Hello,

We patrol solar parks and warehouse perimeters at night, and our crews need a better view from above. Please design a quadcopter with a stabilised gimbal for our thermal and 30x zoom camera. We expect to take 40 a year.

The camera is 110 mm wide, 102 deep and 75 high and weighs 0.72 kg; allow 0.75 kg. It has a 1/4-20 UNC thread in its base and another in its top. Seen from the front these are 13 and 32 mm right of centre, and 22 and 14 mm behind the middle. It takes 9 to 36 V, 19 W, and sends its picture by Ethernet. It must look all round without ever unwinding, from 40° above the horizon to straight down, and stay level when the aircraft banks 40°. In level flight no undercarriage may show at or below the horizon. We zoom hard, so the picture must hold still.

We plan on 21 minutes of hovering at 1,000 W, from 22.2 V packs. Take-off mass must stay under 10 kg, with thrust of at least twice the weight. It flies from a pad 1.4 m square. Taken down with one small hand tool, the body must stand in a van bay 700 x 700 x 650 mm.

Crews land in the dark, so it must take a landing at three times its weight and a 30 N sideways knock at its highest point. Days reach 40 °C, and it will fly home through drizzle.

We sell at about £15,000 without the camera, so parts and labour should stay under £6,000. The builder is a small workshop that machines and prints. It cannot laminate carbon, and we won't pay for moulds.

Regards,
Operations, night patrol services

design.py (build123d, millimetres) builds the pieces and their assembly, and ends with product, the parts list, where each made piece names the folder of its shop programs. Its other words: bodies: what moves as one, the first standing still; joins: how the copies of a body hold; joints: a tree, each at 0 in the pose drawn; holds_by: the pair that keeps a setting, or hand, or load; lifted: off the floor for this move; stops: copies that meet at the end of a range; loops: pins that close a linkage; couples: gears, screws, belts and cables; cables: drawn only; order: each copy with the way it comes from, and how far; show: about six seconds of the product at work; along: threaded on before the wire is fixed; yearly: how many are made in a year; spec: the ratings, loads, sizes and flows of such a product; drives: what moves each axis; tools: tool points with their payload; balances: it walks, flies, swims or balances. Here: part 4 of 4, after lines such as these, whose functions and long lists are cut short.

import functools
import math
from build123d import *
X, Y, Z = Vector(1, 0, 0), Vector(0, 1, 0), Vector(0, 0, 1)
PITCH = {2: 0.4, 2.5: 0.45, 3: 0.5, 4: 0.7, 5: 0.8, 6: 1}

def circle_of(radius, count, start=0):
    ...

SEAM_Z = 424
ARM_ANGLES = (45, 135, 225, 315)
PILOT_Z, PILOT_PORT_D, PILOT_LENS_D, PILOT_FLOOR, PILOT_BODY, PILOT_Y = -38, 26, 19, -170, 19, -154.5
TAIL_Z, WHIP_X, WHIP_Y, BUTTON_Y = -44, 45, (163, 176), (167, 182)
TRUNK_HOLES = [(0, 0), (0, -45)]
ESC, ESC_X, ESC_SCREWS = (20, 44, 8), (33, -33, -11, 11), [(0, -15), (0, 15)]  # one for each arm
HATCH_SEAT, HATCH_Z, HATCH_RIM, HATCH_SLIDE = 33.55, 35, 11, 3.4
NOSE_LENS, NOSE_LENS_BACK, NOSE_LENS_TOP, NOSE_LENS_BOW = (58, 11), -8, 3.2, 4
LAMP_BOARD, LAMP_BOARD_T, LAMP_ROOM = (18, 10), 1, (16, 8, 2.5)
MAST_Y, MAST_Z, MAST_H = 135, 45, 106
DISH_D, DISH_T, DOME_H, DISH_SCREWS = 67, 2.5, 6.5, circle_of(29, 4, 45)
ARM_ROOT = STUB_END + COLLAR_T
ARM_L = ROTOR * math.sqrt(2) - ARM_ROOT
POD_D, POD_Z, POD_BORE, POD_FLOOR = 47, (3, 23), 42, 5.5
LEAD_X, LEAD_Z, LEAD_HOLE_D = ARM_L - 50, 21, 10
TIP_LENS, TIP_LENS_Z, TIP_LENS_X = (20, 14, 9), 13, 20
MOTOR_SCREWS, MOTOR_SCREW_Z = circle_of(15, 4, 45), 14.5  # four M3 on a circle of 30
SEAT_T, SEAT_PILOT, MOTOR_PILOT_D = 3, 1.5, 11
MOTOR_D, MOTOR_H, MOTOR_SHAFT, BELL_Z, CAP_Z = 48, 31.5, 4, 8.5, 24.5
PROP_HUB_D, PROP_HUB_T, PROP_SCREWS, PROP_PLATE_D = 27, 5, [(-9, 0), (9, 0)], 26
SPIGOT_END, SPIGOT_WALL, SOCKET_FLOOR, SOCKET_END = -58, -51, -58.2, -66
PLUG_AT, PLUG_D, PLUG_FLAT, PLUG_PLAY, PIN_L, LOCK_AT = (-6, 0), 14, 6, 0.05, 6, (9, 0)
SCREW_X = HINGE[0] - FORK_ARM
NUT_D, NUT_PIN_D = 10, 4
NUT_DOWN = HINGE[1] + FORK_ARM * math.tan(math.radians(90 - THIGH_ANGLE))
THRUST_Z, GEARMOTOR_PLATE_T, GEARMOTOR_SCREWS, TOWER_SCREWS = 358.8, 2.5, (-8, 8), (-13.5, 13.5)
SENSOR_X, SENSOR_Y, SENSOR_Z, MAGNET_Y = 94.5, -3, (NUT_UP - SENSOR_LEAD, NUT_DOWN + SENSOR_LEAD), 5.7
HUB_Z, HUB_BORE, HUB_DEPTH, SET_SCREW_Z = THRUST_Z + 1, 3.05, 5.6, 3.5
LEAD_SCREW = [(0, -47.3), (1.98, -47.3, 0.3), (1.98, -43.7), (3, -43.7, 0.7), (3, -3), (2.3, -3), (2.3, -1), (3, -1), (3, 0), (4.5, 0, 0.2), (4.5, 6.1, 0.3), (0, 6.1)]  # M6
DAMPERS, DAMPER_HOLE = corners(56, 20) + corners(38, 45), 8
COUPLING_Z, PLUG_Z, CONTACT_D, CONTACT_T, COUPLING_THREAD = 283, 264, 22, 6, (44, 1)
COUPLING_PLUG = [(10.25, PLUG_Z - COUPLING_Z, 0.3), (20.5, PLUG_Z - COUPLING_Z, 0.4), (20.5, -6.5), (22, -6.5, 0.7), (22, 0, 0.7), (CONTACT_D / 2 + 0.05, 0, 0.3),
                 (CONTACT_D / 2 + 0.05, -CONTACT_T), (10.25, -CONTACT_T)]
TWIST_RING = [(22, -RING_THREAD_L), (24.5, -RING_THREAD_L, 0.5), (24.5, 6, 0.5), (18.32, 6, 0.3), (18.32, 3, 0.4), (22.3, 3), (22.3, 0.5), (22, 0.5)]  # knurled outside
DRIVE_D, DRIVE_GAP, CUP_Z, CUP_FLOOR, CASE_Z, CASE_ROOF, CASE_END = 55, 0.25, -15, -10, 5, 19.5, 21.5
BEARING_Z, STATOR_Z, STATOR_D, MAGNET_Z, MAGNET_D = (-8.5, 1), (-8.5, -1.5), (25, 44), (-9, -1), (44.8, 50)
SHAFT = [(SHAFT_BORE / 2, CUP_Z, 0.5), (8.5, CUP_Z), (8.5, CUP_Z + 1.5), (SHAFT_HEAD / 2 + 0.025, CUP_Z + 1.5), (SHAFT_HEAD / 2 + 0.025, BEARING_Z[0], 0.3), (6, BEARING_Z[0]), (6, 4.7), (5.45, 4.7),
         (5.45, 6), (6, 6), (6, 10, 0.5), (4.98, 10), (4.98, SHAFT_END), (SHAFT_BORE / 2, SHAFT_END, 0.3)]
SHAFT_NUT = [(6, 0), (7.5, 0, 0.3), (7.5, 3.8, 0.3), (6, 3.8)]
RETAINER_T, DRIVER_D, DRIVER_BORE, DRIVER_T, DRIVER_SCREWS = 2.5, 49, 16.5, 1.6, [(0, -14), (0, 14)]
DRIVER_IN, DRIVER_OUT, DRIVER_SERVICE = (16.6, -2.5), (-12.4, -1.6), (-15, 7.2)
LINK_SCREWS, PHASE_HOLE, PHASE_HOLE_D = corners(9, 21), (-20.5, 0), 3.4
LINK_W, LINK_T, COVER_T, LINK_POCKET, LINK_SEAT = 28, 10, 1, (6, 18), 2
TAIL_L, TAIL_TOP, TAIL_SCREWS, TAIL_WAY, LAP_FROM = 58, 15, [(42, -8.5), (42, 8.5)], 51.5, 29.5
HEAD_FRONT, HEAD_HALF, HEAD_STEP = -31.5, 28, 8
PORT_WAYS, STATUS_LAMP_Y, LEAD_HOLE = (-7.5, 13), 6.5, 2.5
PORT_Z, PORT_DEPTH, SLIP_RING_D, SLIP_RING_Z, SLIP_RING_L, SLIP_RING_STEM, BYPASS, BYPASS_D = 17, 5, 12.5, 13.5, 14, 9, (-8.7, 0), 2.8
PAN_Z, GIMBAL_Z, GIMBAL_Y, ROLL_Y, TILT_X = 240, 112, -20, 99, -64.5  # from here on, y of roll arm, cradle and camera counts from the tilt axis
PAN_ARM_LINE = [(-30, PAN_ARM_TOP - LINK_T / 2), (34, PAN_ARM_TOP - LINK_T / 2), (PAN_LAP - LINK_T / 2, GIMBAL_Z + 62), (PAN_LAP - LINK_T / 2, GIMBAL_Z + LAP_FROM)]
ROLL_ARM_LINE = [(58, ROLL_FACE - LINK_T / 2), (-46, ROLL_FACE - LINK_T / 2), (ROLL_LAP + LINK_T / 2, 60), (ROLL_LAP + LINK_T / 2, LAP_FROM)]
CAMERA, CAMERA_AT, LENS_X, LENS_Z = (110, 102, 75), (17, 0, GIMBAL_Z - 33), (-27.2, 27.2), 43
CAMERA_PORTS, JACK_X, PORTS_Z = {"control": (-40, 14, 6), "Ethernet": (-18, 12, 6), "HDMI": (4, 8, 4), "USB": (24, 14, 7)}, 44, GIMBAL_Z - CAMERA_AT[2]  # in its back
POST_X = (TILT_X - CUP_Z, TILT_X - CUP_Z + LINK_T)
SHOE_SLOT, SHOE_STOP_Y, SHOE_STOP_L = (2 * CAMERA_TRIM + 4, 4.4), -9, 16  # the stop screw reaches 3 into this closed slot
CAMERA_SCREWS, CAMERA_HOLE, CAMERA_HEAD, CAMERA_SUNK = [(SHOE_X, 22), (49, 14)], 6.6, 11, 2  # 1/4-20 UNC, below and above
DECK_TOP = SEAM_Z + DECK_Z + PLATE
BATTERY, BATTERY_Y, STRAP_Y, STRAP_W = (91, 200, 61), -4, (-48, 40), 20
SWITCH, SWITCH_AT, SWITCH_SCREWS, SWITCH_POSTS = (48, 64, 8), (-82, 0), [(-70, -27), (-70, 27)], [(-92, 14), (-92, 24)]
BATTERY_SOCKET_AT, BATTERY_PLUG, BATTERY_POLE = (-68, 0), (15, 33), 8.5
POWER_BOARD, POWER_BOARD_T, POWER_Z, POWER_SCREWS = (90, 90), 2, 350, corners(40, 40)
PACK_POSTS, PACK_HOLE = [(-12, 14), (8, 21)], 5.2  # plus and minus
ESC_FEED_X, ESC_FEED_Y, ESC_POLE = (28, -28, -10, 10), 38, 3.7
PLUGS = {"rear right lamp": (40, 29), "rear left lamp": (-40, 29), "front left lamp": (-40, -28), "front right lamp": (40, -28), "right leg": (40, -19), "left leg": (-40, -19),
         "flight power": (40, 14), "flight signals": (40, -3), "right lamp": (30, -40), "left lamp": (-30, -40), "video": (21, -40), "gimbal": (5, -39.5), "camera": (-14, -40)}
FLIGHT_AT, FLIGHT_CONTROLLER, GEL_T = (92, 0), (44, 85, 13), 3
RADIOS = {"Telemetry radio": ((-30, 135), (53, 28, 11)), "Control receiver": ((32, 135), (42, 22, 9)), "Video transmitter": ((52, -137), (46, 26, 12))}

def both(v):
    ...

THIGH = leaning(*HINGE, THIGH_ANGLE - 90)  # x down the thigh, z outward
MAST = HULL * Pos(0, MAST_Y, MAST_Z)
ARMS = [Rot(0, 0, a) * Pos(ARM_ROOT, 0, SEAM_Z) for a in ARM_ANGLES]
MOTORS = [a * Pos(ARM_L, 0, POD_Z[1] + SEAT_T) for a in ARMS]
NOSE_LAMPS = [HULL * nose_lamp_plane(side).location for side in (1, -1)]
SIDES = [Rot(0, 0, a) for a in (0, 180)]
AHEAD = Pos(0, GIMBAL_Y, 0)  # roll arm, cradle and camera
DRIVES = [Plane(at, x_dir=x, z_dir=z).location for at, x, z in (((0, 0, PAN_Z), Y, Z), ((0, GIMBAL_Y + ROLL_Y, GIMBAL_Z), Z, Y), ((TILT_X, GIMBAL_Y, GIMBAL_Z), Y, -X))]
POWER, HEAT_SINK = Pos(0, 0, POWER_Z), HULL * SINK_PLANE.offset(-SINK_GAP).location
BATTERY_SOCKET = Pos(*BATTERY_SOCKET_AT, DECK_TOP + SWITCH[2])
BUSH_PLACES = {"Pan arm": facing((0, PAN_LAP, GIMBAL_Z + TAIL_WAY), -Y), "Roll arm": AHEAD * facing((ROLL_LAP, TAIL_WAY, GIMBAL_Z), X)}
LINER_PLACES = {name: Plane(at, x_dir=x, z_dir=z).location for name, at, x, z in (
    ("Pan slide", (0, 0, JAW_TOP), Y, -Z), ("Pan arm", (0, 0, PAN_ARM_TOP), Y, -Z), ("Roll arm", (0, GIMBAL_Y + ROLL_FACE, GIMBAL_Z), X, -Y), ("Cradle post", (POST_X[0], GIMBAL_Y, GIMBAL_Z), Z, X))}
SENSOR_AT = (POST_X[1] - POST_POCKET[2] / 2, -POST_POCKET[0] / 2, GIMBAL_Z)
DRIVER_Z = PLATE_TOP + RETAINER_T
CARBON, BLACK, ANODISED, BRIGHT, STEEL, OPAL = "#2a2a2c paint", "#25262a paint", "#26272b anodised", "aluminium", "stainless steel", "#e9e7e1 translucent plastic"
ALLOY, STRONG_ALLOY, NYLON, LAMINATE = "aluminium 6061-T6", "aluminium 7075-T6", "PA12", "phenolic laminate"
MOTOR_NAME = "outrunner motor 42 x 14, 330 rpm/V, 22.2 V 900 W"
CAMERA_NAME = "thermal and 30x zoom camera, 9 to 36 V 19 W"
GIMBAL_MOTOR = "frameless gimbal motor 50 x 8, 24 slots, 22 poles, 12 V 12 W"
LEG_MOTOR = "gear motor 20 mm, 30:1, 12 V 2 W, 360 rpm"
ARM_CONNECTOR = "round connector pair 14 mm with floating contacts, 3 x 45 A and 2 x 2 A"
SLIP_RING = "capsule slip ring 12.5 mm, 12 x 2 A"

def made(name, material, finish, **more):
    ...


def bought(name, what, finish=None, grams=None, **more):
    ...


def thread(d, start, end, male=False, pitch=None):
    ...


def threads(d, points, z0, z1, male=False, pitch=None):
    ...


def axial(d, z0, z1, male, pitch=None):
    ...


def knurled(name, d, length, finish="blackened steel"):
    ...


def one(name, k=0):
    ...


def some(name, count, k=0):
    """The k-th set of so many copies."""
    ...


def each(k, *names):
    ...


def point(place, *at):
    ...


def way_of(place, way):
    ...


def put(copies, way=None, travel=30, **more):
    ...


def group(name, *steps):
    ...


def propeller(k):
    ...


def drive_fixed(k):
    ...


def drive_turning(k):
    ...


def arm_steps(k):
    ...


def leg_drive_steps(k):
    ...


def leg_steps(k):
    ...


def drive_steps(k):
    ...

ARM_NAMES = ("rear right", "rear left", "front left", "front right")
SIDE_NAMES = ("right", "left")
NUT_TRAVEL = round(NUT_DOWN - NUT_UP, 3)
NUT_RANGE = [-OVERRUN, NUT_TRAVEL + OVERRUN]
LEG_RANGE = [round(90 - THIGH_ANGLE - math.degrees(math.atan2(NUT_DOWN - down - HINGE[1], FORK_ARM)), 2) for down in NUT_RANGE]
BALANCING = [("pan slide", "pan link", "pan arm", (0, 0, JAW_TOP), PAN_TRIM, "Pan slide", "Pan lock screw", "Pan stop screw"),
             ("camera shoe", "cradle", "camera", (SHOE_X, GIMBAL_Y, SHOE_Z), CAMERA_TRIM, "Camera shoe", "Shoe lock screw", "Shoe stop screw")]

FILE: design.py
def cable(d, finish, *route, place=Location()):
    """A lead along a line of points, its bends rounded to four diameters where there is room. A body's name holds for the points after it."""
    body, line, bodies = "airframe", [], []
    for item in route:
        if isinstance(item, str):
            body = item
        else:
            line.append(Vector(point(place, *item)))
            bodies.append(body)
    runs = [b - a for a, b in zip(line, line[1:])]
    ways = [run.normalized() for run in runs]
    turns = [0, *[math.tan(math.radians(u.get_angle(v) / 2)) for u, v in zip(ways, ways[1:])], 0]
    marks = [(bodies[0], line[0], ways[0])]
    for k, (u, v) in enumerate(zip(ways, ways[1:]), 1):
        if turns[k] < 0.001:
            marks.append((bodies[k], line[k], u))
            continue
        radius = min(4 * d, runs[k - 1].length / (turns[k - 1] + turns[k]), runs[k].length / (turns[k] + turns[k + 1]))
        middle = line[k] + (v - u).normalized() * radius * (math.hypot(1, turns[k]) - 1)
        marks += [(bodies[k], line[k] - u * radius * turns[k], u), *[(bodies[k], middle, (u + v).normalized())] * (turns[k] > 0.45), (bodies[k], line[k] + v * radius * turns[k], v)]
    marks = [m for m, after in zip(marks, marks[1:] + [(body, line[-1])]) if (m[1] - after[1]).length > 0.5] + [(body, line[-1], ways[-1])]
    return {"d": d, "finish": finish, "through": [[name, [round(c, 2) for c in at], [round(c, 3) for c in way]] for name, at, way in marks]}


def board_plug(name, z, shift=0):
    """Straight up from a plug of the power board."""
    x, y = PLUGS[name]
    return (x + shift, y, POWER_Z + POWER_BOARD_T + 5), (x + shift, y, z)


def controller_top(k, x, y, up):
    """Down onto a motor controller."""
    return [point(HEAT_SINK, ESC_X[k] + x, y, ESC[2] + height) for height in (up, 0)]


def flight_socket(x, y, z=436):
    """Down into a socket of the flight controller."""
    return [(FLIGHT_AT[0] + x, y, height) for height in (z, DECK_TOP + GEL_T + FLIGHT_CONTROLLER[2] - 4)]


def up_to_flight(y, z):
    """From under the deck, through its outer window."""
    return [(132, y, z), (132, y, 436), *flight_socket(10, y)]


def to_receptacle(k, radius, across, low, high):
    """Up through the deck, and along the arm into the back of its receptacle."""
    return [point(ARMS[k], x, across, z) for x, z in ((radius - ARM_ROOT, low - SEAM_Z), (radius - ARM_ROOT, high), (SOCKET_FLOOR - 14, high))]


def arm_feeds(k):
    """Power and throttle to an arm's motor controller, its three phases and the lamp's supply to the arm."""
    side, rear = math.copysign(1, ESC_X[k]), ARM_ANGLES[k] < 180
    for pole, finish in ((-ESC_POLE, RED), (ESC_POLE, DARK)):
        yield cable(3.5, finish, *[point(POWER, ESC_FEED_X[k] + pole, ESC_FEED_Y, z) for z in (POWER_BOARD_T, 16)], *controller_top(k, pole, -16, 32))
    yield cable(1.4, GREY, *flight_socket(-10, -18, 434)[::-1], (53, -18, 434), (53, -18, 394 - 1.5 * k), (53, 20, 394 - 1.5 * k), (ESC_X[k], 74, 372), *controller_top(k, 0, -6, 30))
    for lane in (-3.6, 0, 3.6):
        way = [(side * 50 + lane, 92, 377)] if rear else [(side * 18 + lane, 92, 385), (side * 24 + lane, -24, 385)]
        yield cable(3.5, DARK, *controller_top(k, lane, 16, 28)[::-1], *way, *to_receptacle(k, 99, -lane if rear else lane, 385, PLUG_AT[0] - 1))
    yield cable(1.8, GREY, *board_plug(f"{ARM_NAMES[k]} lamp", 374), *to_receptacle(k, 94, 0, 374, PLUG_AT[0] + 3.5))


def arm_wiring(place):
    """From an arm's plug through its spar to the lamp and the motor."""
    plug, top = SPIGOT_END + 14, POD_Z[1] + SEAT_T + 4.2
    return [cable(1.8, GREY, (plug, 0, -11), (-34, 0, -11), (-8, 0, -1.5), (LEAD_X, 0, -1.5), (LEAD_X + 22, 0, TIP_LENS_Z - 2), (ARM_L, 0, TIP_LENS_Z - 2), (ARM_L + 10, 0, TIP_LENS_Z),
                  (ARM_L + TIP_LENS_X - LAMP_BOARD_T, 0, TIP_LENS_Z), place=place),
            *[cable(3.5, DARK, (plug, y, PLUG_AT[0] - x), (-34, y, PLUG_AT[0] - x), (-8, y, 3.5 - x), (LEAD_X + x, y, 3.5 - x), (LEAD_X + x, y, top + 10), (ARM_L - 22.5, 2 * y, top), place=place)
              for x, y in circle_of(2.05, 3)]]


def into_case(drive, lane):
    """Out of an arm's pocket and along the way in a drive's tail."""
    return [point(drive, *p) for p in ((TAIL_WAY + 10, lane, CASE_Z - LINK_T / 2), (TAIL_WAY, lane, CASE_Z - LINK_T / 2), (TAIL_WAY, lane, 11.6), (24, lane, 11.6))]


def into_shaft(drive, start, x, y):
    """Over the driver board and into the hollow shaft."""
    return [point(drive, *p) for p in ((*start, 18.5), (x, y, 18.5))]


def along_pan_arm(lane):
    return ["pan link", (lane, 0, PAN_Z + SLIP_RING_Z - SLIP_RING_STEM), "pan arm", (lane, 0, PAN_ARM_LINE[0][1]), (lane, *PAN_ARM_LINE[1]), *into_case(DRIVES[1], lane)]


def along_roll_arm(lane):
    return ["roll link", *[point(AHEAD, *p, GIMBAL_Z - lane) for p in ((0, ROLL_ARM_LINE[0][1]), ROLL_ARM_LINE[1])], *into_case(DRIVES[2], lane)]


def driver_in(drive):
    return [point(drive, DRIVER_IN[0] + ahead, DRIVER_IN[1], 11.6) for ahead in (5, 2)]


def camera_lead(lane, port_x, y):
    """From the slip ring through both arms and both shafts to the camera's back."""
    x, post_x = CAMERA_AT[0] + port_x, POST_X[1] - 2.5
    return cable(1.6, DARK, *along_pan_arm(lane), *into_shaft(DRIVES[1], (14, lane), -lane, 0), *along_roll_arm(lane), *into_shaft(DRIVES[2], (14, lane), 0, lane),
                 "cradle", point(AHEAD, post_x, 0, GIMBAL_Z - lane), point(AHEAD, post_x, y, GIMBAL_Z - lane), "camera", point(AHEAD, x, y, GIMBAL_Z), point(AHEAD, x, CAMERA[1] / 2 - 5, GIMBAL_Z))


def nose_lamp_back(k):
    return [point(NOSE_LAMPS[k], 0, 0, NOSE_LENS_BACK - LAMP_BOARD_T - back) for back in (9, 0)]


RED, DARK, GREY = "red plastic", "black rubber", "grey plastic"
BUS_LANE, CAMERA_LANES = -2.4, (-0.6, 1, 2.6)
# Rails:
#   22.2 V, 50 A hovering and 170 A for ten seconds: battery, QS8 plug (180 A), main switch (200 A), 8 AWG pair, power board. From there four motor controllers on 14 AWG pairs, 41 A each at most,
#       and the camera (0.9 A) through a 2 A fuse, the contact blocks and the slip ring
#   12 V 5 A, first converter, XT30 plug and 20 AWG pair to the aux socket: three gimbal driver boards (1.2 A each at peak) and the inertial sensor; the pan board feeds the status lamp.
#       The 2.5 A for roll and tilt cross the slip ring on two ways for each pole; its other ways: camera power 2, CAN 2, Ethernet 4
#   12 V 2 A, second converter: two leg motor drivers (limited to 0.53 A each), six lamps, and the video transmitter, which feeds the pilot camera
#   2 x 5 V 2 A, two converters: flight controller, which feeds the satellite receiver, both radios and the limit switches
# The latching arming button works the main switch: let out, it cuts the battery off from every drive. The switch's sensor gives the flight controller current and voltage.
# Each rotor motor: its controller on the heat sink, three phase leads through the arm's connector; it has no encoder or brake. Each leg motor: a DRV8871 on the power board, one pair.
# A leg's two limit switches sense a magnet in its nut without touching, and go to the flight controller, which brakes the motor there, half a turn short of the stop.
# Each gimbal motor: the driver board in its case, which carries its encoder. The CAN bus ends in the terminators of the flight controller and the inertial sensor.
CABLES = [
    *[cable(6.5, finish, point(BATTERY_SOCKET, 0, y, 28), point(BATTERY_SOCKET, 0, y, z), (x, end, DECK_TOP + SWITCH[2] + z), (-BATTERY[0] / 2, end - 20, 452))
      for y, z, x, end, finish in ((-BATTERY_POLE, 48, -68, -50, DARK), (BATTERY_POLE, 56, -63, -66, RED))],
    *[cable(6.5, finish, (*a, DECK_TOP), (*a, 378), (*b, 378), (*b, POWER_Z + POWER_BOARD_T)) for a, b, finish in zip(SWITCH_POSTS, PACK_POSTS, (RED, DARK))],
    cable(2, GREY, (0, BUTTON_Y[1] - 24, SEAM_Z + TAIL_Z), (0, 140, SEAM_Z + TAIL_Z), (0, 118, 392), (-8, 92, 385), (-8, 70, 393), (-70, -12, 393), (-92, -12, 393), (-92, -12, DECK_TOP)),
    cable(2, GREY, (-92, -24, DECK_TOP), (-92, -24, 396), (53, -6, 396), (53, -6, 432), *flight_socket(-10, -6, 432)),
    *[c for k in range(4) for c in (*arm_feeds(k), *arm_wiring(ARMS[k]))],
    *[cable(1.8, GREY, *board_plug(f"{n} lamp", 372), (side * 38, -112, 372), (side * 38, -112, 436), *nose_lamp_back(k)) for k, (n, side) in enumerate(zip(SIDE_NAMES, (1, -1)))],
    cable(2, GREY, *board_plug("video", 376), (18, -128, 376), (18, -128, 410), (29, -128, 410)),
    cable(2, GREY, (4, PILOT_Y + PILOT_BODY / 2, 390), (4, -134, 390), (14, -134, 410), (29, -134, 410)),
    cable(3, GREY, (2.3, 0, COUPLING_Z + CONTACT_T), (2.3, 0, 343), (26, -66, 343), (26, -80, 360), (26, -104, 360), (17, -144, 380), (17, -144, 410), (29, -144, 410)),
    cable(1.8, DARK, (WHIP_X, -124, 410), (WHIP_X, -110, 410), (WHIP_X, -110, SEAM_Z + TAIL_Z), (WHIP_X, WHIP_Y[1] - 18, SEAM_Z + TAIL_Z)),
    cable(1.8, DARK, (-WHIP_X, 121, 409), (-WHIP_X, 108, 409), (-WHIP_X, 108, SEAM_Z + TAIL_Z), (-WHIP_X, WHIP_Y[1] - 18, SEAM_Z + TAIL_Z)),
    cable(2.4, DARK, point(MAST, 0, 0, MAST_H + DISH_T), (0, MAST_Y, 436), (56, 104, 436), (62, 50, 436), *flight_socket(-10, 30)),
    cable(2.2, GREY, (-15, 121, 410), (-15, 108, 410), (53, 106, 426), (54, 40, 434), *flight_socket(-10, 18, 434)),
    cable(2.2, GREY, (32, 124, 409), (32, 112, 409), (57, 92, 420), (58, 24, 432), *flight_socket(-10, 6, 432)),
    cable(3, GREY, *board_plug("flight power", 372), (90, 30, 378), *up_to_flight(30, 378)),
    cable(3.5, GREY, *board_plug("flight signals", 374), (90, -30, 378), *up_to_flight(-30, 378)),
    *[cable(2, GREY, *board_plug(f"{n} leg", 390), (side * 80, 0, 390), (side * (SCREW_X - 9.5), 0, 390)) for n, side in zip(SIDE_NAMES, (1, -1))],
    *[cable(1.5, GREY, (89.7, way * 4 + SENSOR_Y, z), (89.7, way * 12, z), (89.7, way * 12, 375), (104, way * 16, 382), (120, way * 13, 382), *up_to_flight(way * 6, 382)) for way, z in zip((-1, 1), SENSOR_Z)],
    *[cable(1.5, GREY, (-89.7, way * 4 - SENSOR_Y, z), (-89.7, way * 12, z), (-89.7, way * 12, 364), (-60, way * 3, 374), (-40, way * 3, 399), (70, way * 18, 399), *up_to_flight(way * 18, 394))
      for way, z in zip((-1, 1), SENSOR_Z)],
    cable(4, DARK, *board_plug("camera", 372), (PLUGS["camera"][0], -68, 372), (PLUGS["camera"][0], -68, 344), (-1.8, 0, 344), (-1.8, 0, COUPLING_Z + CONTACT_T)),
    *[cable(2, finish, *board_plug("gimbal", 374, 2.3 * x), (x + 2, -60, 374), (x, -60, 340), (x, TRUNK_HOLES[1][1], 328), (x, TRUNK_HOLES[1][1], 308), (x - 6, -49, 283),
            (x + 7.5, -46, PAN_Z + PORT_Z), (x + 7.5, HEAD_FRONT + PORT_DEPTH - 1.5, PAN_Z + PORT_Z)) for x, finish in ((-1.1, RED), (1.1, DARK))],
    cable(1.6, GREY, (HEAD_FRONT + PORT_DEPTH, PORT_WAYS[0], PORT_Z), (-15, PORT_WAYS[0], PORT_Z), (-5, -13, PORT_Z), (10, -12, PORT_Z), (DRIVER_IN[0] + 2, DRIVER_IN[1], 11.6), place=DRIVES[0]),
    cable(1.2, GREY, (HEAD_FRONT + PORT_DEPTH, PORT_WAYS[1], PORT_Z), (-21.5, PORT_WAYS[1], PORT_Z), (-17, 8, 15), (*DRIVER_SERVICE, DRIVER_Z + DRIVER_T), place=DRIVES[0]),
    cable(1, GREY, (HEAD_FRONT + 7, STATUS_LAMP_Y, PORT_Z), (DRIVER_SERVICE[0] - 1.5, STATUS_LAMP_Y, PORT_Z), (DRIVER_SERVICE[0] - 1.5, STATUS_LAMP_Y, DRIVER_Z + DRIVER_T), place=DRIVES[0]),
    cable(2, GREY, (*DRIVER_OUT, 10.5), (*DRIVER_OUT, 13), (*BYPASS, 19), (*BYPASS, 33), (-4, 0, 33), (-4, 0, SLIP_RING_Z + SLIP_RING_L), place=DRIVES[0]),
    cable(4, GREY, (0, 0, COUPLING_Z - CONTACT_T), (0, 0, PAN_Z + SLIP_RING_Z + SLIP_RING_L)),
    cable(2, GREY, *along_pan_arm(BUS_LANE), *driver_in(DRIVES[1])),
    cable(2, GREY, "pan arm", point(DRIVES[1], *DRIVER_OUT, 12), *into_shaft(DRIVES[1], DRIVER_OUT, -BUS_LANE, 0), *along_roll_arm(BUS_LANE), *driver_in(DRIVES[2])),
    cable(1.2, GREY, "roll link", point(DRIVES[2], *DRIVER_OUT, 12), *into_shaft(DRIVES[2], DRIVER_OUT, 0, BUS_LANE), "cradle",
          *[point(AHEAD, SENSOR_AT[0], y, GIMBAL_Z - BUS_LANE) for y in (0, SENSOR_AT[1] + 2.5)]),
    *[camera_lead(lane, x, y) for lane, x, y in zip(CAMERA_LANES, (CAMERA_PORTS["control"][0], CAMERA_PORTS["Ethernet"][0], JACK_X), (59, 61, 63))],
    *[cable(2.6, GREY, body, (*PHASE_HOLE, STATOR_Z[1]), (*PHASE_HOLE, DRIVER_Z), place=d) for body, d in zip(("airframe", "pan arm", "roll link"), DRIVES)],
]

product = {
    "name": "Quadcopter with thermal camera gimbal",
    "yearly": 40,
    "pieces": {
        **made("Lower shell", NYLON, CARBON), **made("Upper shell", NYLON, CARBON), **made("Hatch", NYLON, CARBON), **made("Arm", NYLON, CARBON), **made("Leg", NYLON, CARBON),
        **made("Mast", NYLON, CARBON), **made("Antenna cover", NYLON, BLACK), **made("Battery tray", NYLON, "dark grey plastic"), **made("Pilot bracket", NYLON, "dark grey plastic"),
        **made("Nose lens", "PETG", OPAL), **made("Tip lens", "PETG", OPAL), **made("Hatch gasket", "foam", "black rubber"), **made("Sink gasket", "foam", "black rubber"),
        **made("Deck", LAMINATE, "black plastic"), **made("Bulkhead", LAMINATE, "black plastic"), **made("Upper damper plate", LAMINATE, "black plastic"), **made("Lower damper plate", LAMINATE, "black plastic"),
        **made("Power board", "FR4", "green plastic"), **made("Driver board", "FR4", "green plastic"), **made("Lamp board", "FR4", "white plastic"),
        **made("Mast stud", ALLOY, BRIGHT), **made("Socket", ALLOY, BRIGHT), **made("Spigot", ALLOY, BRIGHT), **made("Heat spreader", "aluminium 6063-T6", ANODISED), **made("Motor seat", ALLOY, BRIGHT),
        **made("Propeller plate", ALLOY, ANODISED), **made("Cheek", STRONG_ALLOY, ANODISED), **made("Drive block", ALLOY, ANODISED),
        **made("Backing plate", ALLOY, BRIGHT), **made("Leg motor plate", ALLOY, BRIGHT), **made("Leg strap", ALLOY, BRIGHT), **made("Trunnion", STRONG_ALLOY, ANODISED),
        **made("Lead screw", "stainless steel 303", STEEL, threads=axial(6, LEAD_SCREW[4][1], LEAD_SCREW[3][1], True)),
        **made("Barrel nut", "phosphor bronze", "bronze", threads=[thread(6, (0, -NUT_D / 2, 0), (0, NUT_D / 2, 0))]),
        **made("Bush", "acetal (POM)", "black plastic"), **made("Pivot", "stainless steel 303", STEEL), **made("Skid clamp", ALLOY, BRIGHT), **made("Skid collar", ALLOY, ANODISED),
        **made("Hanger", ALLOY, BRIGHT), **made("Coupling socket", ALLOY, ANODISED),
        **made("Twist ring", ALLOY, ANODISED, threads=axial(44, TWIST_RING[0][1], TWIST_RING[-1][1], False, 1)),
        **made("Coupling plug", ALLOY, ANODISED, threads=axial(44, 0, COUPLING_PLUG[3][1], True, 1)),
        **made("Hollow shaft", STRONG_ALLOY, BRIGHT, threads=axial(12, SHAFT[10][1], SHAFT[9][1], True, 0.75)), **made("Shaft nut", "brass C360", "brass", threads=axial(12, 0, SHAFT_NUT[2][1], False, 0.75)),
        **made("Bearing spacer", ALLOY, BRIGHT), **made("Inner spacer", ALLOY, BRIGHT), **made("Cable liner", NYLON, "dark grey plastic"), **made("Retainer", "acetal (POM)", "black plastic"),
        **{k: v for name in ("Connector block", "Stator plate", "Rotor cup", "Drive case", "Pan jaw", "Pan slide", "Pan arm", "Pan arm cover", "Roll arm", "Roll arm cover", "Cradle post", "Lower rail",
                             "Upper rail", "Camera shoe") for k, v in made(name, ALLOY, ANODISED).items()},

        **bought("Motor base", MOTOR_NAME, BRIGHT, 26, threads=threads(3, MOTOR_SCREWS, 0, 5.5)), **bought("Motor stator", MOTOR_NAME, "copper", 88), **bought("Motor bearing", MOTOR_NAME, STEEL, 1.7),
        **bought("Motor bell", MOTOR_NAME, BRIGHT, 18, threads=threads(3, PROP_SCREWS, MOTOR_H, MOTOR_H - 6.5)), **bought("Motor ring", MOTOR_NAME, "black paint", 40),
        **bought("Propeller CCW", "carbon propeller 20 x 6.6 inch, anticlockwise", "#45474c paint", 38), **bought("Propeller CW", "carbon propeller 20 x 6.6 inch, clockwise", "#45474c paint", 38),
        **bought("Motor controller", "brushless motor controller 6S 22.2 V 50 A", "black plastic", 24, threads=threads(2.5, ESC_SCREWS, 0, 5.5)),
        **bought("Arm plug", ARM_CONNECTOR, "yellow plastic", 6), **bought("Arm receptacle", ARM_CONNECTOR, "yellow plastic", 6),
        **bought("Battery", "lithium polymer pack 6S 22.2 V 22 Ah, with protection board and thermistor", "#30343c plastic", 2460),
        **bought("Battery strap", "hook and loop strap 20 mm", "red plastic", 6, material="fabric"),
        **bought("Battery socket", "QS8 socket, 180 A", "black plastic", 20), **bought("Battery plug", "QS8-S anti-spark plug, 180 A", "black plastic", 22),
        **bought("Main switch", "solid-state battery switch with current sensor, 6S 22.2 V 200 A", "#50535a plastic", 42),
        **{k: v for name in ("Tray nut", "Switch nut") for k, v in bought(name, "broaching nut M3 for laminate", STEEL, material="stainless steel 303", threads=axial(3, -1.5, 1.5, False)).items()},
        **bought("Flight controller", "flight controller with inertial sensors and barometer, 5 V 2.5 W", "#50535a plastic", 36),
        **bought("Damping pad", "double-sided damping foam pad 3 mm", "black rubber", 2, material="foam"),
        **{k: v for name, what, grams in (("Telemetry radio", "telemetry radio 868 MHz, 5 V 2 W", 18), ("Control receiver", "control receiver 2.4 GHz, 5 V 0.5 W", 10),
                                          ("Video transmitter", "digital video transmitter 5.8 GHz with Ethernet and camera inputs, heat sink and guarded 25 mm fan, 12 V 6.5 W", 41))
           for k, v in bought(name, what, "#50535a plastic", grams).items()},
        **bought("Radio pad", "double-sided foam mounting pad 1 mm", "black rubber", 0.2, material="foam"),
        **bought("Mast core", "pultruded carbon tube 5 x 3 x 106", "#3a3b3e paint", 2), **bought("Arm spar", "roll-wrapped carbon tube 22 x 20 x 285", "#3a3b3e paint", 29),
        **bought("Leg spar", "roll-wrapped carbon tube 14 x 12 x 230", "#3a3b3e paint", 14.5), **bought("Motor sleeve", "flanged compression limiter M3, 5 x 7", BRIGHT, material=STRONG_ALLOY),
        **bought("Satellite receiver", "satellite receiver with patch antenna and compass, 5 V 0.5 W", "green plastic", 18),
        **bought("Whip antenna", "bulkhead whip antenna", "black rubber", 9, threads=axial(6, 0, -18, True, 0.75)), **bought("Whip nut", "ISO4035 M6x0.75"),
        **bought("Arming button", "sealed latching push button switch 12 mm, 36 V 2 A", "red plastic", 6, threads=axial(12, 0, -24, True, 0.75)), **bought("Button nut", "ISO4035 M12x0.75"),
        **bought("Pilot camera", "pilot camera 19 mm with M12 lens, 12 V 1 W", "black plastic", 12,
                 threads=[thread(2, (side * (PILOT_BODY / 2 + 0.1), 0, 0), (side * (PILOT_BODY / 2 - 4.9), 0, 0)) for side in (1, -1)]),
        **bought("Pilot lens", "pilot camera 19 mm with M12 lens, 12 V 1 W", "#2c2a48 plastic", 1, material="glass"),
        **bought("Lens seal", "rubber sealing ring for a 19 mm lens", "black rubber", material="rubber EPDM"),
        **bought("Trunk grommet", "rubber grommet 9 x 12", "black rubber", material="rubber EPDM"), **bought("Arm grommet", "rubber grommet 8 x 10", "black rubber", material="rubber EPDM"),
        **bought("Arm seal", "ORING 32x1.5"), **bought("Friction ring", "ORING 34x1.5"),  # greased and squeezed 12 %, it keeps the twist ring from working loose
        **bought("Sealing washer", "NYLON M3"), **bought("Hatch insert", "INSERT M3x4"), **bought("Board insert", "INSERT M3x4"), **bought("Sink insert", "INSERT M3x4"),
        **bought("Leg motor", LEG_MOTOR, STEEL, 30, threads=threads(2, [(0, y) for y in GEARMOTOR_SCREWS], 0, 5)), **bought("Leg motor shaft", LEG_MOTOR, STEEL, 1),
        **bought("Limit switch", "Hall limit switch 5 V, omnipolar, 4 mT, sensing at its end", "black plastic", 1), **bought("Nut magnet", "MAGNET 3x2"),
        **bought("Thrust washer", "sintered bronze thrust washer 6 x 9 x 1", "bronze", material="sintered bronze"), **bought("Pivot clip", "DIN6799 5"),
        **bought("Skid", "roll-wrapped carbon tube 12 x 10 x 590", "#3a3b3e paint", 32), **bought("Skid cap", "rubber skid cap for 12 mm tube", "#3c3e38 plastic", 9, material="rubber EPDM"),
        **bought("Damper", "silicone vibration damper 14 x 22", "black rubber", 2.5, material="silicone"),
        **bought("Contact block", "sprung contact block 22 mm, 12 x 2 A", "black plastic", 3), **bought("Slip ring", SLIP_RING, "black plastic", 4), **bought("Slip ring rotor", SLIP_RING, "black plastic", 1),
        **bought("Stop pin", "hardened dowel pin ISO 8734 3 x 24", STEEL, material="stainless steel 420"), **bought("Lead sleeve", "nylon cable bush 1.8 x 2.4 x 4", "white plastic", material="PA6"),
        **bought("Cable bush", "nylon cable bush 7 x 8 x 2.5", "black plastic", material="PA6"), **bought("Mast sleeve", "nylon cable sleeve 2.5 x 3.1 x 18", "white plastic", material="PA6"),
        **bought("Status lamp", "LED 2.4 x 7 with series resistor, 3.3 V 5 mA", "clear", 0.1), **bought("Aux socket", "keyed 8-pole socket, 3 A a pole", "white plastic", 0.6), **bought("USB socket", "micro USB socket with serial bridge", STEEL, 0.3),
        **bought("Gimbal stator", GIMBAL_MOTOR, "copper", 38), **bought("Gimbal rotor", GIMBAL_MOTOR, STEEL, 20),
        **bought("Bearing outer ring", "BEARING 6801"), **bought("Bearing inner ring", "BEARING 6801"), **bought("Encoder magnet", "ring magnet 15 x 10 x 2.5, magnetised across", STEEL, 1.8),
        **bought("Inertial sensor", "inertial sensor module with CAN bus, 12 V 0.2 W", "green plastic", 0.5),
        **bought("Camera", CAMERA_NAME, "#48494d paint", 690,
                 threads=[thread(6.35, (x - CAMERA_AT[0], y, z), (x - CAMERA_AT[0], y, z + deep), pitch=1.27) for (x, y), z, deep in zip(CAMERA_SCREWS, (0, CAMERA[2]), (9, -9))]),
        **bought("Zoom lens", CAMERA_NAME, "#343048 plastic", 10, material="glass"), **bought("Thermal lens", CAMERA_NAME, "chrome", 15, material="glass"),
        **bought("Camera screw", "camera screw 1/4-20 UNC x 1/2", "blackened steel", material="stainless steel 304", threads=axial(6.35, 0, -12.7, True, 1.27)),
        **knurled("Arm lock screw", 5, 16, STEEL), **knurled("Skid screw", 4, 10, STEEL), **knurled("Pan lock screw", 3, 14), **knurled("Shoe lock screw", 3, 16), **knurled("Shoe stop screw", 4, SHOE_STOP_L),
        **knurled("Rail knob", 4, 16),
        # every screw and nut that goes into metal takes medium thread locker
        **{name: {"bought": size, "finish": STEEL} for size, names in {
            "ISO4762 M2x6": ["Pilot screw", "Leg motor screw"], "ISO4762 M2x8": ["Driver screw"], "ISO4762 M2.5x6": ["Controller screw"], "ISO4762 M3x8": ["Tower screw"],
            "ISO4762 M3x10": ["Socket screw", "Plug screw"], "ISO4762 M3x16": ["Motor screw", "Hanger screw", "Lap screw"], "ISO4762 M4x25": ["Beam screw"],
            "ISO7380 M3x4": ["Blanking screw"], "ISO7380 M3x6": ["Board screw", "Sink screw"], "ISO7380 M3x8": ["Plate screw", "Coupling screw"], "ISO7380 M3x10": ["Cheek screw", "Foot screw"],
            "ISO7380 M3x12": ["Switch screw"], "ISO10642 M3x8": ["Tray screw"], "ISO10642 M3x10": ["Slide screw"], "ISO4035 M8x1": ["Mast nut"], "ISO4026 M2.5x3": ["Set screw"],
            "TAPPING 2.2x6.5": ["Antenna screw"], "TAPPING 2.9x9.5": ["Bracket screw"],
            "ISO2338 3x20": ["Arm key"], "ISO2338 3x16": ["Coupling key"], "ISO2338 3x12": ["Rail key"], "ISO2338 3x8": ["Blanking pin"]}.items() for name in names},
        **{name: {"bought": size, "finish": "blackened steel"} for size, names in {
            "ISO4762 M2x5": ["Cover screw"], "ISO4762 M2.5x16": ["Case screw"], "ISO4762 M3x6": ["Roll arm screw"], "ISO4762 M3x8": ["Hatch screw", "Post screw"], "ISO4762 M3x10": ["Jaw screw"],
            "ISO4762 M3x12": ["Propeller screw"], "ISO4762 M4x14": ["Leg screw", "Rail screw"], "ISO4026 M3x14": ["Pan stop screw"]}.items() for name in names},
    },
    "bodies": {
        "airframe": ["Lower shell-1"],
        **{f"{n} rotor": each(k, "Motor bell", "Motor ring", "Propeller plate") + [propeller(k)] + some("Propeller screw", 2, k) for k, n in enumerate(ARM_NAMES)},
        **{f"{n} leg": each(k, "Trunnion", "Leg", "Leg spar", "Leg strap", "Skid clamp", "Foot screw", "Skid screw", "Skid") + [c for name in ("Bush", "Leg screw", "Skid collar", "Skid cap") for c in some(name, 2, k)]
           for k, n in enumerate(SIDE_NAMES)},
        **{f"{n} nut": each(k, "Barrel nut", "Nut magnet") for k, n in enumerate(SIDE_NAMES)},
        **{f"{n} lead screw": each(k, "Lead screw", "Set screw", "Leg motor shaft") for k, n in enumerate(SIDE_NAMES)},
        "pan link": drive_turning(0) + each(0, "Slip ring rotor", "Pan lock screw", "Pan stop screw") + some("Pan jaw", 2) + some("Jaw screw", 4),
        "pan arm": drive_fixed(1) + each(0, "Pan slide", "Pan arm", "Pan arm cover", "Cable bush") + some("Slide screw", 3) + some("Cover screw", 2) + some("Lap screw", 2) + some("Cable liner", 2),
        "roll link": drive_turning(1) + drive_fixed(2) + each(0, "Roll arm", "Roll arm cover") + ["Cable bush-2", "Cable liner-3"] + some("Stop pin", 2) + some("Roll arm screw", 4)
        + some("Cover screw", 2, 1) + some("Lap screw", 2, 1),
        "cradle": drive_turning(2) + each(0, "Cradle post", "Blanking screw", "Inertial sensor", "Rail key", "Lower rail", "Shoe lock screw", "Shoe stop screw", "Upper rail", "Rail knob")
        + ["Stop pin-3", "Cable liner-4"] + some("Post screw", 4) + some("Rail screw", 2),
        "camera": each(0, "Camera", "Zoom lens", "Thermal lens", "Camera shoe") + some("Camera screw", 2),
    },
    "joins": [
        *[[*each(0, a, b), how] for a, b, how in (
            ("Upper shell", "Lower shell", "glue"), ("Deck", "Lower shell", "glue"), ("Hatch gasket", "Upper shell", "glue"), ("Sink gasket", "Lower shell", "glue"), ("Mast stud", "Mast", "glue"), ("Mast core", "Mast", "glue"), ("Mast core", "Mast stud", "glue"),
            ("Mast sleeve", "Mast stud", "glue"), ("Satellite receiver", "Mast", "glue"),
            ("Lens seal", "Lower shell", "press"), ("Damping pad", "Deck", "glue"), ("Flight controller", "Damping pad", "glue"), ("Battery socket", "Main switch", "solder"),
            ("Battery plug", "Battery socket", "press"), ("Coupling key", "Coupling plug", "press"), ("Contact block", "Coupling socket", "glue"), ("Aux socket", "Connector block", "glue"),
            ("USB socket", "Connector block", "glue"), ("Status lamp", "Connector block", "glue"), ("Slip ring", "Connector block", "glue"), ("Slip ring rotor", "Hollow shaft", "glue"),
            ("Inertial sensor", "Cradle post", "glue"), ("Pilot lens", "Pilot camera", "glue"), ("Zoom lens", "Camera", "glue"), ("Thermal lens", "Camera", "glue"),
            ("Rail key", "Cradle post", "press"))],
        *[[one("Radio pad", k), other, "glue"] for k, radio in enumerate(RADIOS) for other in each(0, "Deck", radio)],
        *[[one(name, k), one(link), "glue"] for name, places in (("Cable bush", BUSH_PLACES), ("Cable liner", LINER_PLACES)) for k, link in enumerate(places)],
        *[[one("Stop pin", k), one(link), "press"] for k, link in enumerate(("Roll arm", "Roll arm", "Cradle post"))],
        *[[c, seat, "press"] for seat, copies in (("Deck-1", some("Tray nut", 4) + some("Switch nut", 2)), ("Lower shell-1", some("Board insert", 4) + some("Sink insert", 4))) for c in copies],
        *[[c, "Connector block-1", "glue"] for c in some("Lead sleeve", 2)],
        ["Contact block-2", "Coupling plug-1", "glue"],
        *[j for k in range(2) for j in (
            [one("Bulkhead", k), "Deck-1", "glue"], [one("Bulkhead", k), "Lower shell-1", "glue"], [one("Hatch insert", k), "Upper shell-1", "press"], [one("Nose lens", k), "Upper shell-1", "glue"],
            [one("Lamp board", 4 + k), one("Nose lens", k), "glue"], [one("Trunk grommet", k), "Lower shell-1", "press"], [one("Battery strap", k), "Battery-1", "tie"],
            [one("Battery strap", k), "Battery tray-1", "tie"], [one("Backing plate", k), "Lower shell-1", "glue"], [*each(k, "Nut magnet", "Barrel nut"), "glue"],
            [*each(k, "Leg spar", "Leg"), "glue"], [*each(k, "Skid clamp", "Leg"), "glue"], [*each(k, "Skid", "Skid clamp"), "clamp"])],
        *[[c, one(base, k), how] for k in range(2) for name, base, how in (("Limit switch", "Drive block", "glue"), ("Bush", "Trunnion", "press"), ("Skid collar", "Skid", "glue"), ("Skid cap", "Skid", "press"))
          for c in some(name, 2, k)],
        *[[one("Socket", k), shell, "glue"] for k in range(4) for shell in ("Lower shell-1", "Upper shell-1")],
        *[[*each(k, a, b), how] for k in range(4) for a, b, how in (
            ("Spigot", "Arm", "glue"), ("Motor seat", "Arm", "glue"), ("Tip lens", "Arm", "glue"), ("Lamp board", "Arm", "glue"), ("Arm grommet", "Arm", "press"), ("Arm spar", "Arm", "glue"),
            ("Arm key", "Spigot", "press"), ("Arm plug", "Spigot", "glue"), ("Arm receptacle", "Socket", "glue"), ("Blanking pin", "Socket", "glue"))],
        *[[c, plate, "snap"] for c in some("Damper", len(DAMPERS)) for plate in each(0, "Lower damper plate", "Upper damper plate")],
        *[[*each(k, a, b), how] for k in range(3) for a, b, how in (
            ("Gimbal stator", "Stator plate", "glue"), ("Gimbal rotor", "Rotor cup", "glue"), ("Hollow shaft", "Rotor cup", "press"), ("Encoder magnet", "Hollow shaft", "glue"))],
        *[[c, one(seat, k), how] for k in range(3) for name, seat, how in (("Bearing outer ring", "Stator plate", "glue"), ("Bearing inner ring", "Hollow shaft", "press")) for c in some(name, 2, k)],
    ],

    "joints": [
        *[{"name": f"{n} rotor", "type": "hinge", "on": "airframe", "moves": f"{n} rotor", "at": point(MOTORS[k]), "axis": [0, 0, (1, -1)[k % 2]]} for k, n in enumerate(ARM_NAMES)],
        *[j for s, n in zip(SIDES, SIDE_NAMES) for j in (
            {"name": f"{n} leg", "type": "hinge", "on": "airframe", "moves": f"{n} leg", "at": point(s * THIGH), "axis": way_of(s, -Y), "range": LEG_RANGE, "lifted": True},
            {"name": f"{n} nut", "type": "slide", "on": "airframe", "moves": f"{n} nut", "at": point(s, SCREW_X, 0, NUT_DOWN), "axis": [0, 0, -1], "range": NUT_RANGE, "lifted": True},
            {"name": f"{n} lead screw", "type": "hinge", "on": "airframe", "moves": f"{n} lead screw", "at": point(s, SCREW_X, 0, HUB_Z), "axis": [0, 0, 1]})],
        {"name": "pan", "type": "hinge", "on": "airframe", "moves": "pan link", "at": point(DRIVES[0]), "axis": [0, 0, 1]},
        {"name": "roll", "type": "hinge", "on": "pan arm", "moves": "roll link", "at": point(DRIVES[1]), "axis": [0, 1, 0], "range": [-45, 45]},
        {"name": "tilt", "type": "hinge", "on": "roll link", "moves": "cradle", "at": point(DRIVES[2]), "axis": [1, 0, 0], "range": [-45, 130]},
        *[{"name": name, "type": "slide", "on": on, "moves": moves, "at": list(at), "axis": [0, 1, 0], "range": list(both(trim)), "holds_by": each(0, lock, slide)}
          for name, on, moves, at, trim, slide, lock, _ in BALANCING],
    ],
    "loops": [{"type": "slot", "between": [f"{n} leg", f"{n} nut"], "at": point(s, SCREW_X, 0, NUT_DOWN), "axis": [0, 1, 0], "along": way_of(s * THIGH, X)} for s, n in zip(SIDES, SIDE_NAMES)],
    "couples": [{"follows": f"{n} nut", "drive": f"{n} lead screw", "ratio": PITCH[6] / 360, "between": each(k, "Barrel nut", "Lead screw")} for k, n in enumerate(SIDE_NAMES)],
    "stops": [*[{"joint": f"{n} nut", "at": at, "between": each(k, "Barrel nut", "Drive block")} for k, n in enumerate(SIDE_NAMES) for at in NUT_RANGE],
              *[{"joint": name, "at": at, "between": each(0, slide, stop)} for name, _, _, _, trim, slide, _, stop in BALANCING for at in both(trim)]],
    "drives": [
        *[{"joint": f"{n} rotor", "by": each(k, "Motor stator", "Motor ring"), "rated": 0.7, "peak": 1.2, "speed": 33000} for k, n in enumerate(ARM_NAMES)],
        *[{"joint": f"{n} lead screw", "by": each(k, "Leg motor", "Leg motor shaft"), "rated": 0.05, "peak": 0.08, "speed": 2160} for k, n in enumerate(SIDE_NAMES)],
        *[{"joint": n, "by": each(k, "Gimbal stator", "Gimbal rotor"), "rated": 0.2, "peak": 0.24, "speed": 180} for k, n in enumerate(("pan", "roll", "tilt"))],
    ],
    "tools": [{"on": "Camera shoe-1", "at": [CAMERA_AT[0], GIMBAL_Y, GIMBAL_Z], "payload_kg": 0.75}],
    "balances": True,
    "cables": CABLES,
    "order": [
        *[step for k in range(2) for step in leg_drive_steps(k)],
        group("beam", put("Cheek-1"), put("@leg drive 1", -Y, 50), put("@leg drive 2", -Y, 50), put(some("Cheek screw", 6), Y),
              *[put(f"@trunnion {k + 1}", way_of(SIDES[k] * THIGH, X), 50) for k in range(2)], put("Cheek-2", -Y), put(some("Cheek screw", 6, 1), -Y), put(some("Pivot", 2), -Y, 55), put(some("Pivot clip", 2), -Z, 15)),
        group("pilot camera", put("Pilot bracket-1"), put(each(0, "Pilot camera", "Pilot lens"), Z), put("Pilot screw-1", X), put("Pilot screw-2", -X)),
        *[group(f"socket {k + 1}", put(one("Socket", k)), put(each(k, "Arm receptacle", "Blanking pin"), way_of(ARMS[k], -X)), put(one("Arm seal", k), way_of(ARMS[k], X))) for k in range(4)],
        group("main switch", put("Main switch-1"), put("Battery socket-1", Z)),
        group("heat sink", put("Heat spreader-1"), put(some("Motor controller", 4), way_of(HEAT_SINK, Z)), put(some("Controller screw", 8), way_of(HEAT_SINK, -Z))),
        group("deck", put("Deck-1"), put(some("Tray nut", 4) + some("Switch nut", 2), -Z), put(some("Bulkhead", 2), -Z), *[put(f"@socket {k + 1}", Z) for k in range(4)], put(some("Socket screw", 8), -Z),
              put(some("Radio pad", 3), Z), put(each(0, *RADIOS), Z), put("Damping pad-1", Z), put("Flight controller-1", Z)),
        group("mast", put("Mast-1"), put("Mast stud-1", -Z), put("Mast sleeve-1", -Z), put("Mast core-1", Z, 115), put("Satellite receiver-1", Z), put("Antenna cover-1", Z), put(some("Antenna screw", 4), -Z)),
        *[group(f"nose lamp {k + 1}", put(one("Nose lens", k)), put(one("Lamp board", 4 + k), way_of(NOSE_LAMPS[k], -Z))) for k in range(2)],
        group("upper shell", put("Upper shell-1"), put(some("Hatch insert", 2), Z), put("Hatch gasket-1", Z), *[put(f"@nose lamp {k + 1}", way_of(NOSE_LAMPS[k], Z)) for k in range(2)], put("@mast", Z),
              put("Mast nut-1", -Z)),
        *[step for k in range(4) for step in arm_steps(k)],
        *[step for k in range(2) for step in leg_steps(k)],
        group("coupling socket", put("Coupling socket-1"), put("Contact block-1", -Z), put("Friction ring-1", Z), put("Twist ring-1", Z), put("Upper damper plate-1", Z), put(some("Coupling screw", 4), Z), put(some("Damper", 8), -Z)),
        group("mount", put("Lower damper plate-1"), put(some("Hanger", 2), Z), put(some("Plate screw", 4), -Z), put("@coupling socket", Z, 50)),
        group("connector block", put("Connector block-1"), put(some("Lead sleeve", 2), -Y), put(each(0, "Aux socket", "USB socket", "Status lamp"), -Y)),
        *[step for k in range(3) for step in drive_steps(k)],
        group("coupling plug", put("Coupling plug-1"), put(["Coupling key-1", "Contact block-2"], Z)),
        group("pan arm", put("Pan arm-1"), put("Cable liner-2", Z), put("Cable bush-1", Y), put("Pan slide-1", Z), put("Cable liner-1", Z),
              put(some("Slide screw", 3), Z), put("Pan arm cover-1", X), put(some("Cover screw", 2), X), put("@gimbal drive 2", Y), put(some("Lap screw", 2), -Y)),
        group("roll arm", put("Roll arm-1"), put([*some("Stop pin", 2), "Cable liner-3"], Y), put("Cable bush-2", -X),
              put("Roll arm cover-1", -Z), put(some("Cover screw", 2, 1), -Z), put("@gimbal drive 3", -X, 50), put(some("Lap screw", 2, 1), X)),
        group("cradle", put("Cradle post-1"), put(["Stop pin-3", "Cable liner-4"], -X), put("Rail key-1", Z), put("Inertial sensor-1", X), put("Blanking screw-1", -Y), put("Lower rail-1", X), put(some("Rail screw", 2), -X)),
        group("camera", put(each(0, "Camera", "Zoom lens", "Thermal lens")), put("Camera shoe-1", -Z), put("Camera screw-1", -Z)),
        group("gimbal", put("@gimbal drive 1"), put(each(0, "Slip ring", "Slip ring rotor"), Z), put("@coupling plug", Z), put(some("Plug screw", 3), Z), put(some("Pan jaw", 2), -Z), put(some("Jaw screw", 4), -Z),
              put("@pan arm", -Y, 140), put("Pan stop screw-1", X), put("Pan lock screw-1", -X), put("@roll arm", -Y, 60), put(some("Roll arm screw", 4), -Y), put("@cradle", X, 60), put(some("Post screw", 4), X),
              put("@camera", -Y, 110), put("Shoe lock screw-1", X), put("Shoe stop screw-1", -Z), put("Upper rail-1", path=[[0, 0, 8], [0, -70, 0]]), put("Rail knob-1", Z, 22), put("Camera screw-2", Z, 20)),

        put("Lower shell-1"), put(some("Board insert", 4), Z, 120), put(some("Sink insert", 4), way_of(HEAT_SINK, -Z)),
        put(some("Backing plate", 2), Z, 120), put("@beam", -Z, 110), put(some("Beam screw", 4), -Z, 40), put(some("Trunk grommet", 2), Z, 120),
        put("Lens seal-1", -Y), put("@pilot camera", path=[[0, 16, 0], [0, 0, 70]]), put(some("Bracket screw", 2), Z, 70),
        put(some("Whip antenna", 2) + ["Arming button-1"], Y, 40), put(some("Whip nut", 2) + ["Button nut-1"], -Y, 15),
        put("@deck", Z, 120), put("@upper shell", Z, 70),
        # the hull is now bonded shut; what follows goes in, and comes out again, through the hatch or from outside
        put("Sink gasket-1", way_of(HEAT_SINK, -Z)), put("@heat sink", way_of(HEAT_SINK, -Z), 40), put(some("Sink screw", 4), way_of(HEAT_SINK, -Z)), put("Power board-1", Z, 140), put(some("Board screw", 4), Z, 140),
        put("@main switch", path=[[0, 0, 4], [40, 0, 0], [0, 0, 90]]), put(some("Switch screw", 2), Z, 90), put("Battery tray-1", Z, 90), put(some("Tray screw", 4), Z, 90),
        *[step for k in range(4) for step in (put(f"@arm {k + 1}", way_of(ARMS[k], X), 80), put(one("Arm lock screw", k), path=[way_of(ARMS[k], -X * 60), [0, 0, 70]]))],
        put("@mount", -Z, 50), put(some("Hanger screw", 4), -Z),
        *[step for k in range(2) for step in (put(f"@leg {k + 1}", way_of(SIDES[k] * THIGH, X), 50), put(one("Leg strap", k), way_of(SIDES[k] * THIGH, -Z), 10),
                                              put(some("Leg screw", 2, k), way_of(SIDES[k] * THIGH, -Z), 20))],
        put("@gimbal", -Z, 40),
        put("Battery-1", Z, 90), put(some("Battery strap", 2), in_place="wound"), put("Battery plug-1", Z, 70), put("Hatch-1", path=[[0, HATCH_SLIDE, 0], [0, 0, 30]]), put(some("Sealing washer", 2), Z),
        put(some("Hatch screw", 2), Z),
        *[step for k in range(4) for step in (put(propeller(k), Z), put(one("Propeller plate", k), Z), put(some("Propeller screw", 2, k), Z))],
    ],
    "show": [
        {"move": {f"{n} rotor": 720 for n in ARM_NAMES}, "seconds": 1},
        {"move": {**{f"{n} rotor": 2160 for n in ARM_NAMES}, **{f"{n} lead screw": 360 * NUT_TRAVEL for n in SIDE_NAMES}, "tilt": 30}, "seconds": 1.5},
        {"move": {**{f"{n} rotor": 3600 for n in ARM_NAMES}, "pan": 160, "tilt": 90, "roll": 25}, "seconds": 1.5},
        {"move": {**{f"{n} rotor": 5040 for n in ARM_NAMES}, "pan": -60, "tilt": -20, "roll": -25}, "seconds": 1.5},
        {"move": {**{f"{n} rotor": 6480 for n in ARM_NAMES}, **{f"{n} lead screw": 0 for n in SIDE_NAMES}, "pan": 0, "tilt": 0, "roll": 0}, "seconds": 1.5},
    ],
    "spec": {
        "grams": 7600, "volts": 22.2, "watts": 1000, "run_hours": 0.35,
        "loads": [{"on": "Motor seat-1", "newtons": 48, "way": [0, 0, 1]},  # a rotor at full thrust
                  {"on": "Skid clamp-1", "newtons": 128, "way": [0, 0, 1]},  # a landing at three times the weight
                  {"on": "Antenna cover-1", "newtons": 30, "way": [1, 0, 0]}],  # a knock
    },
}
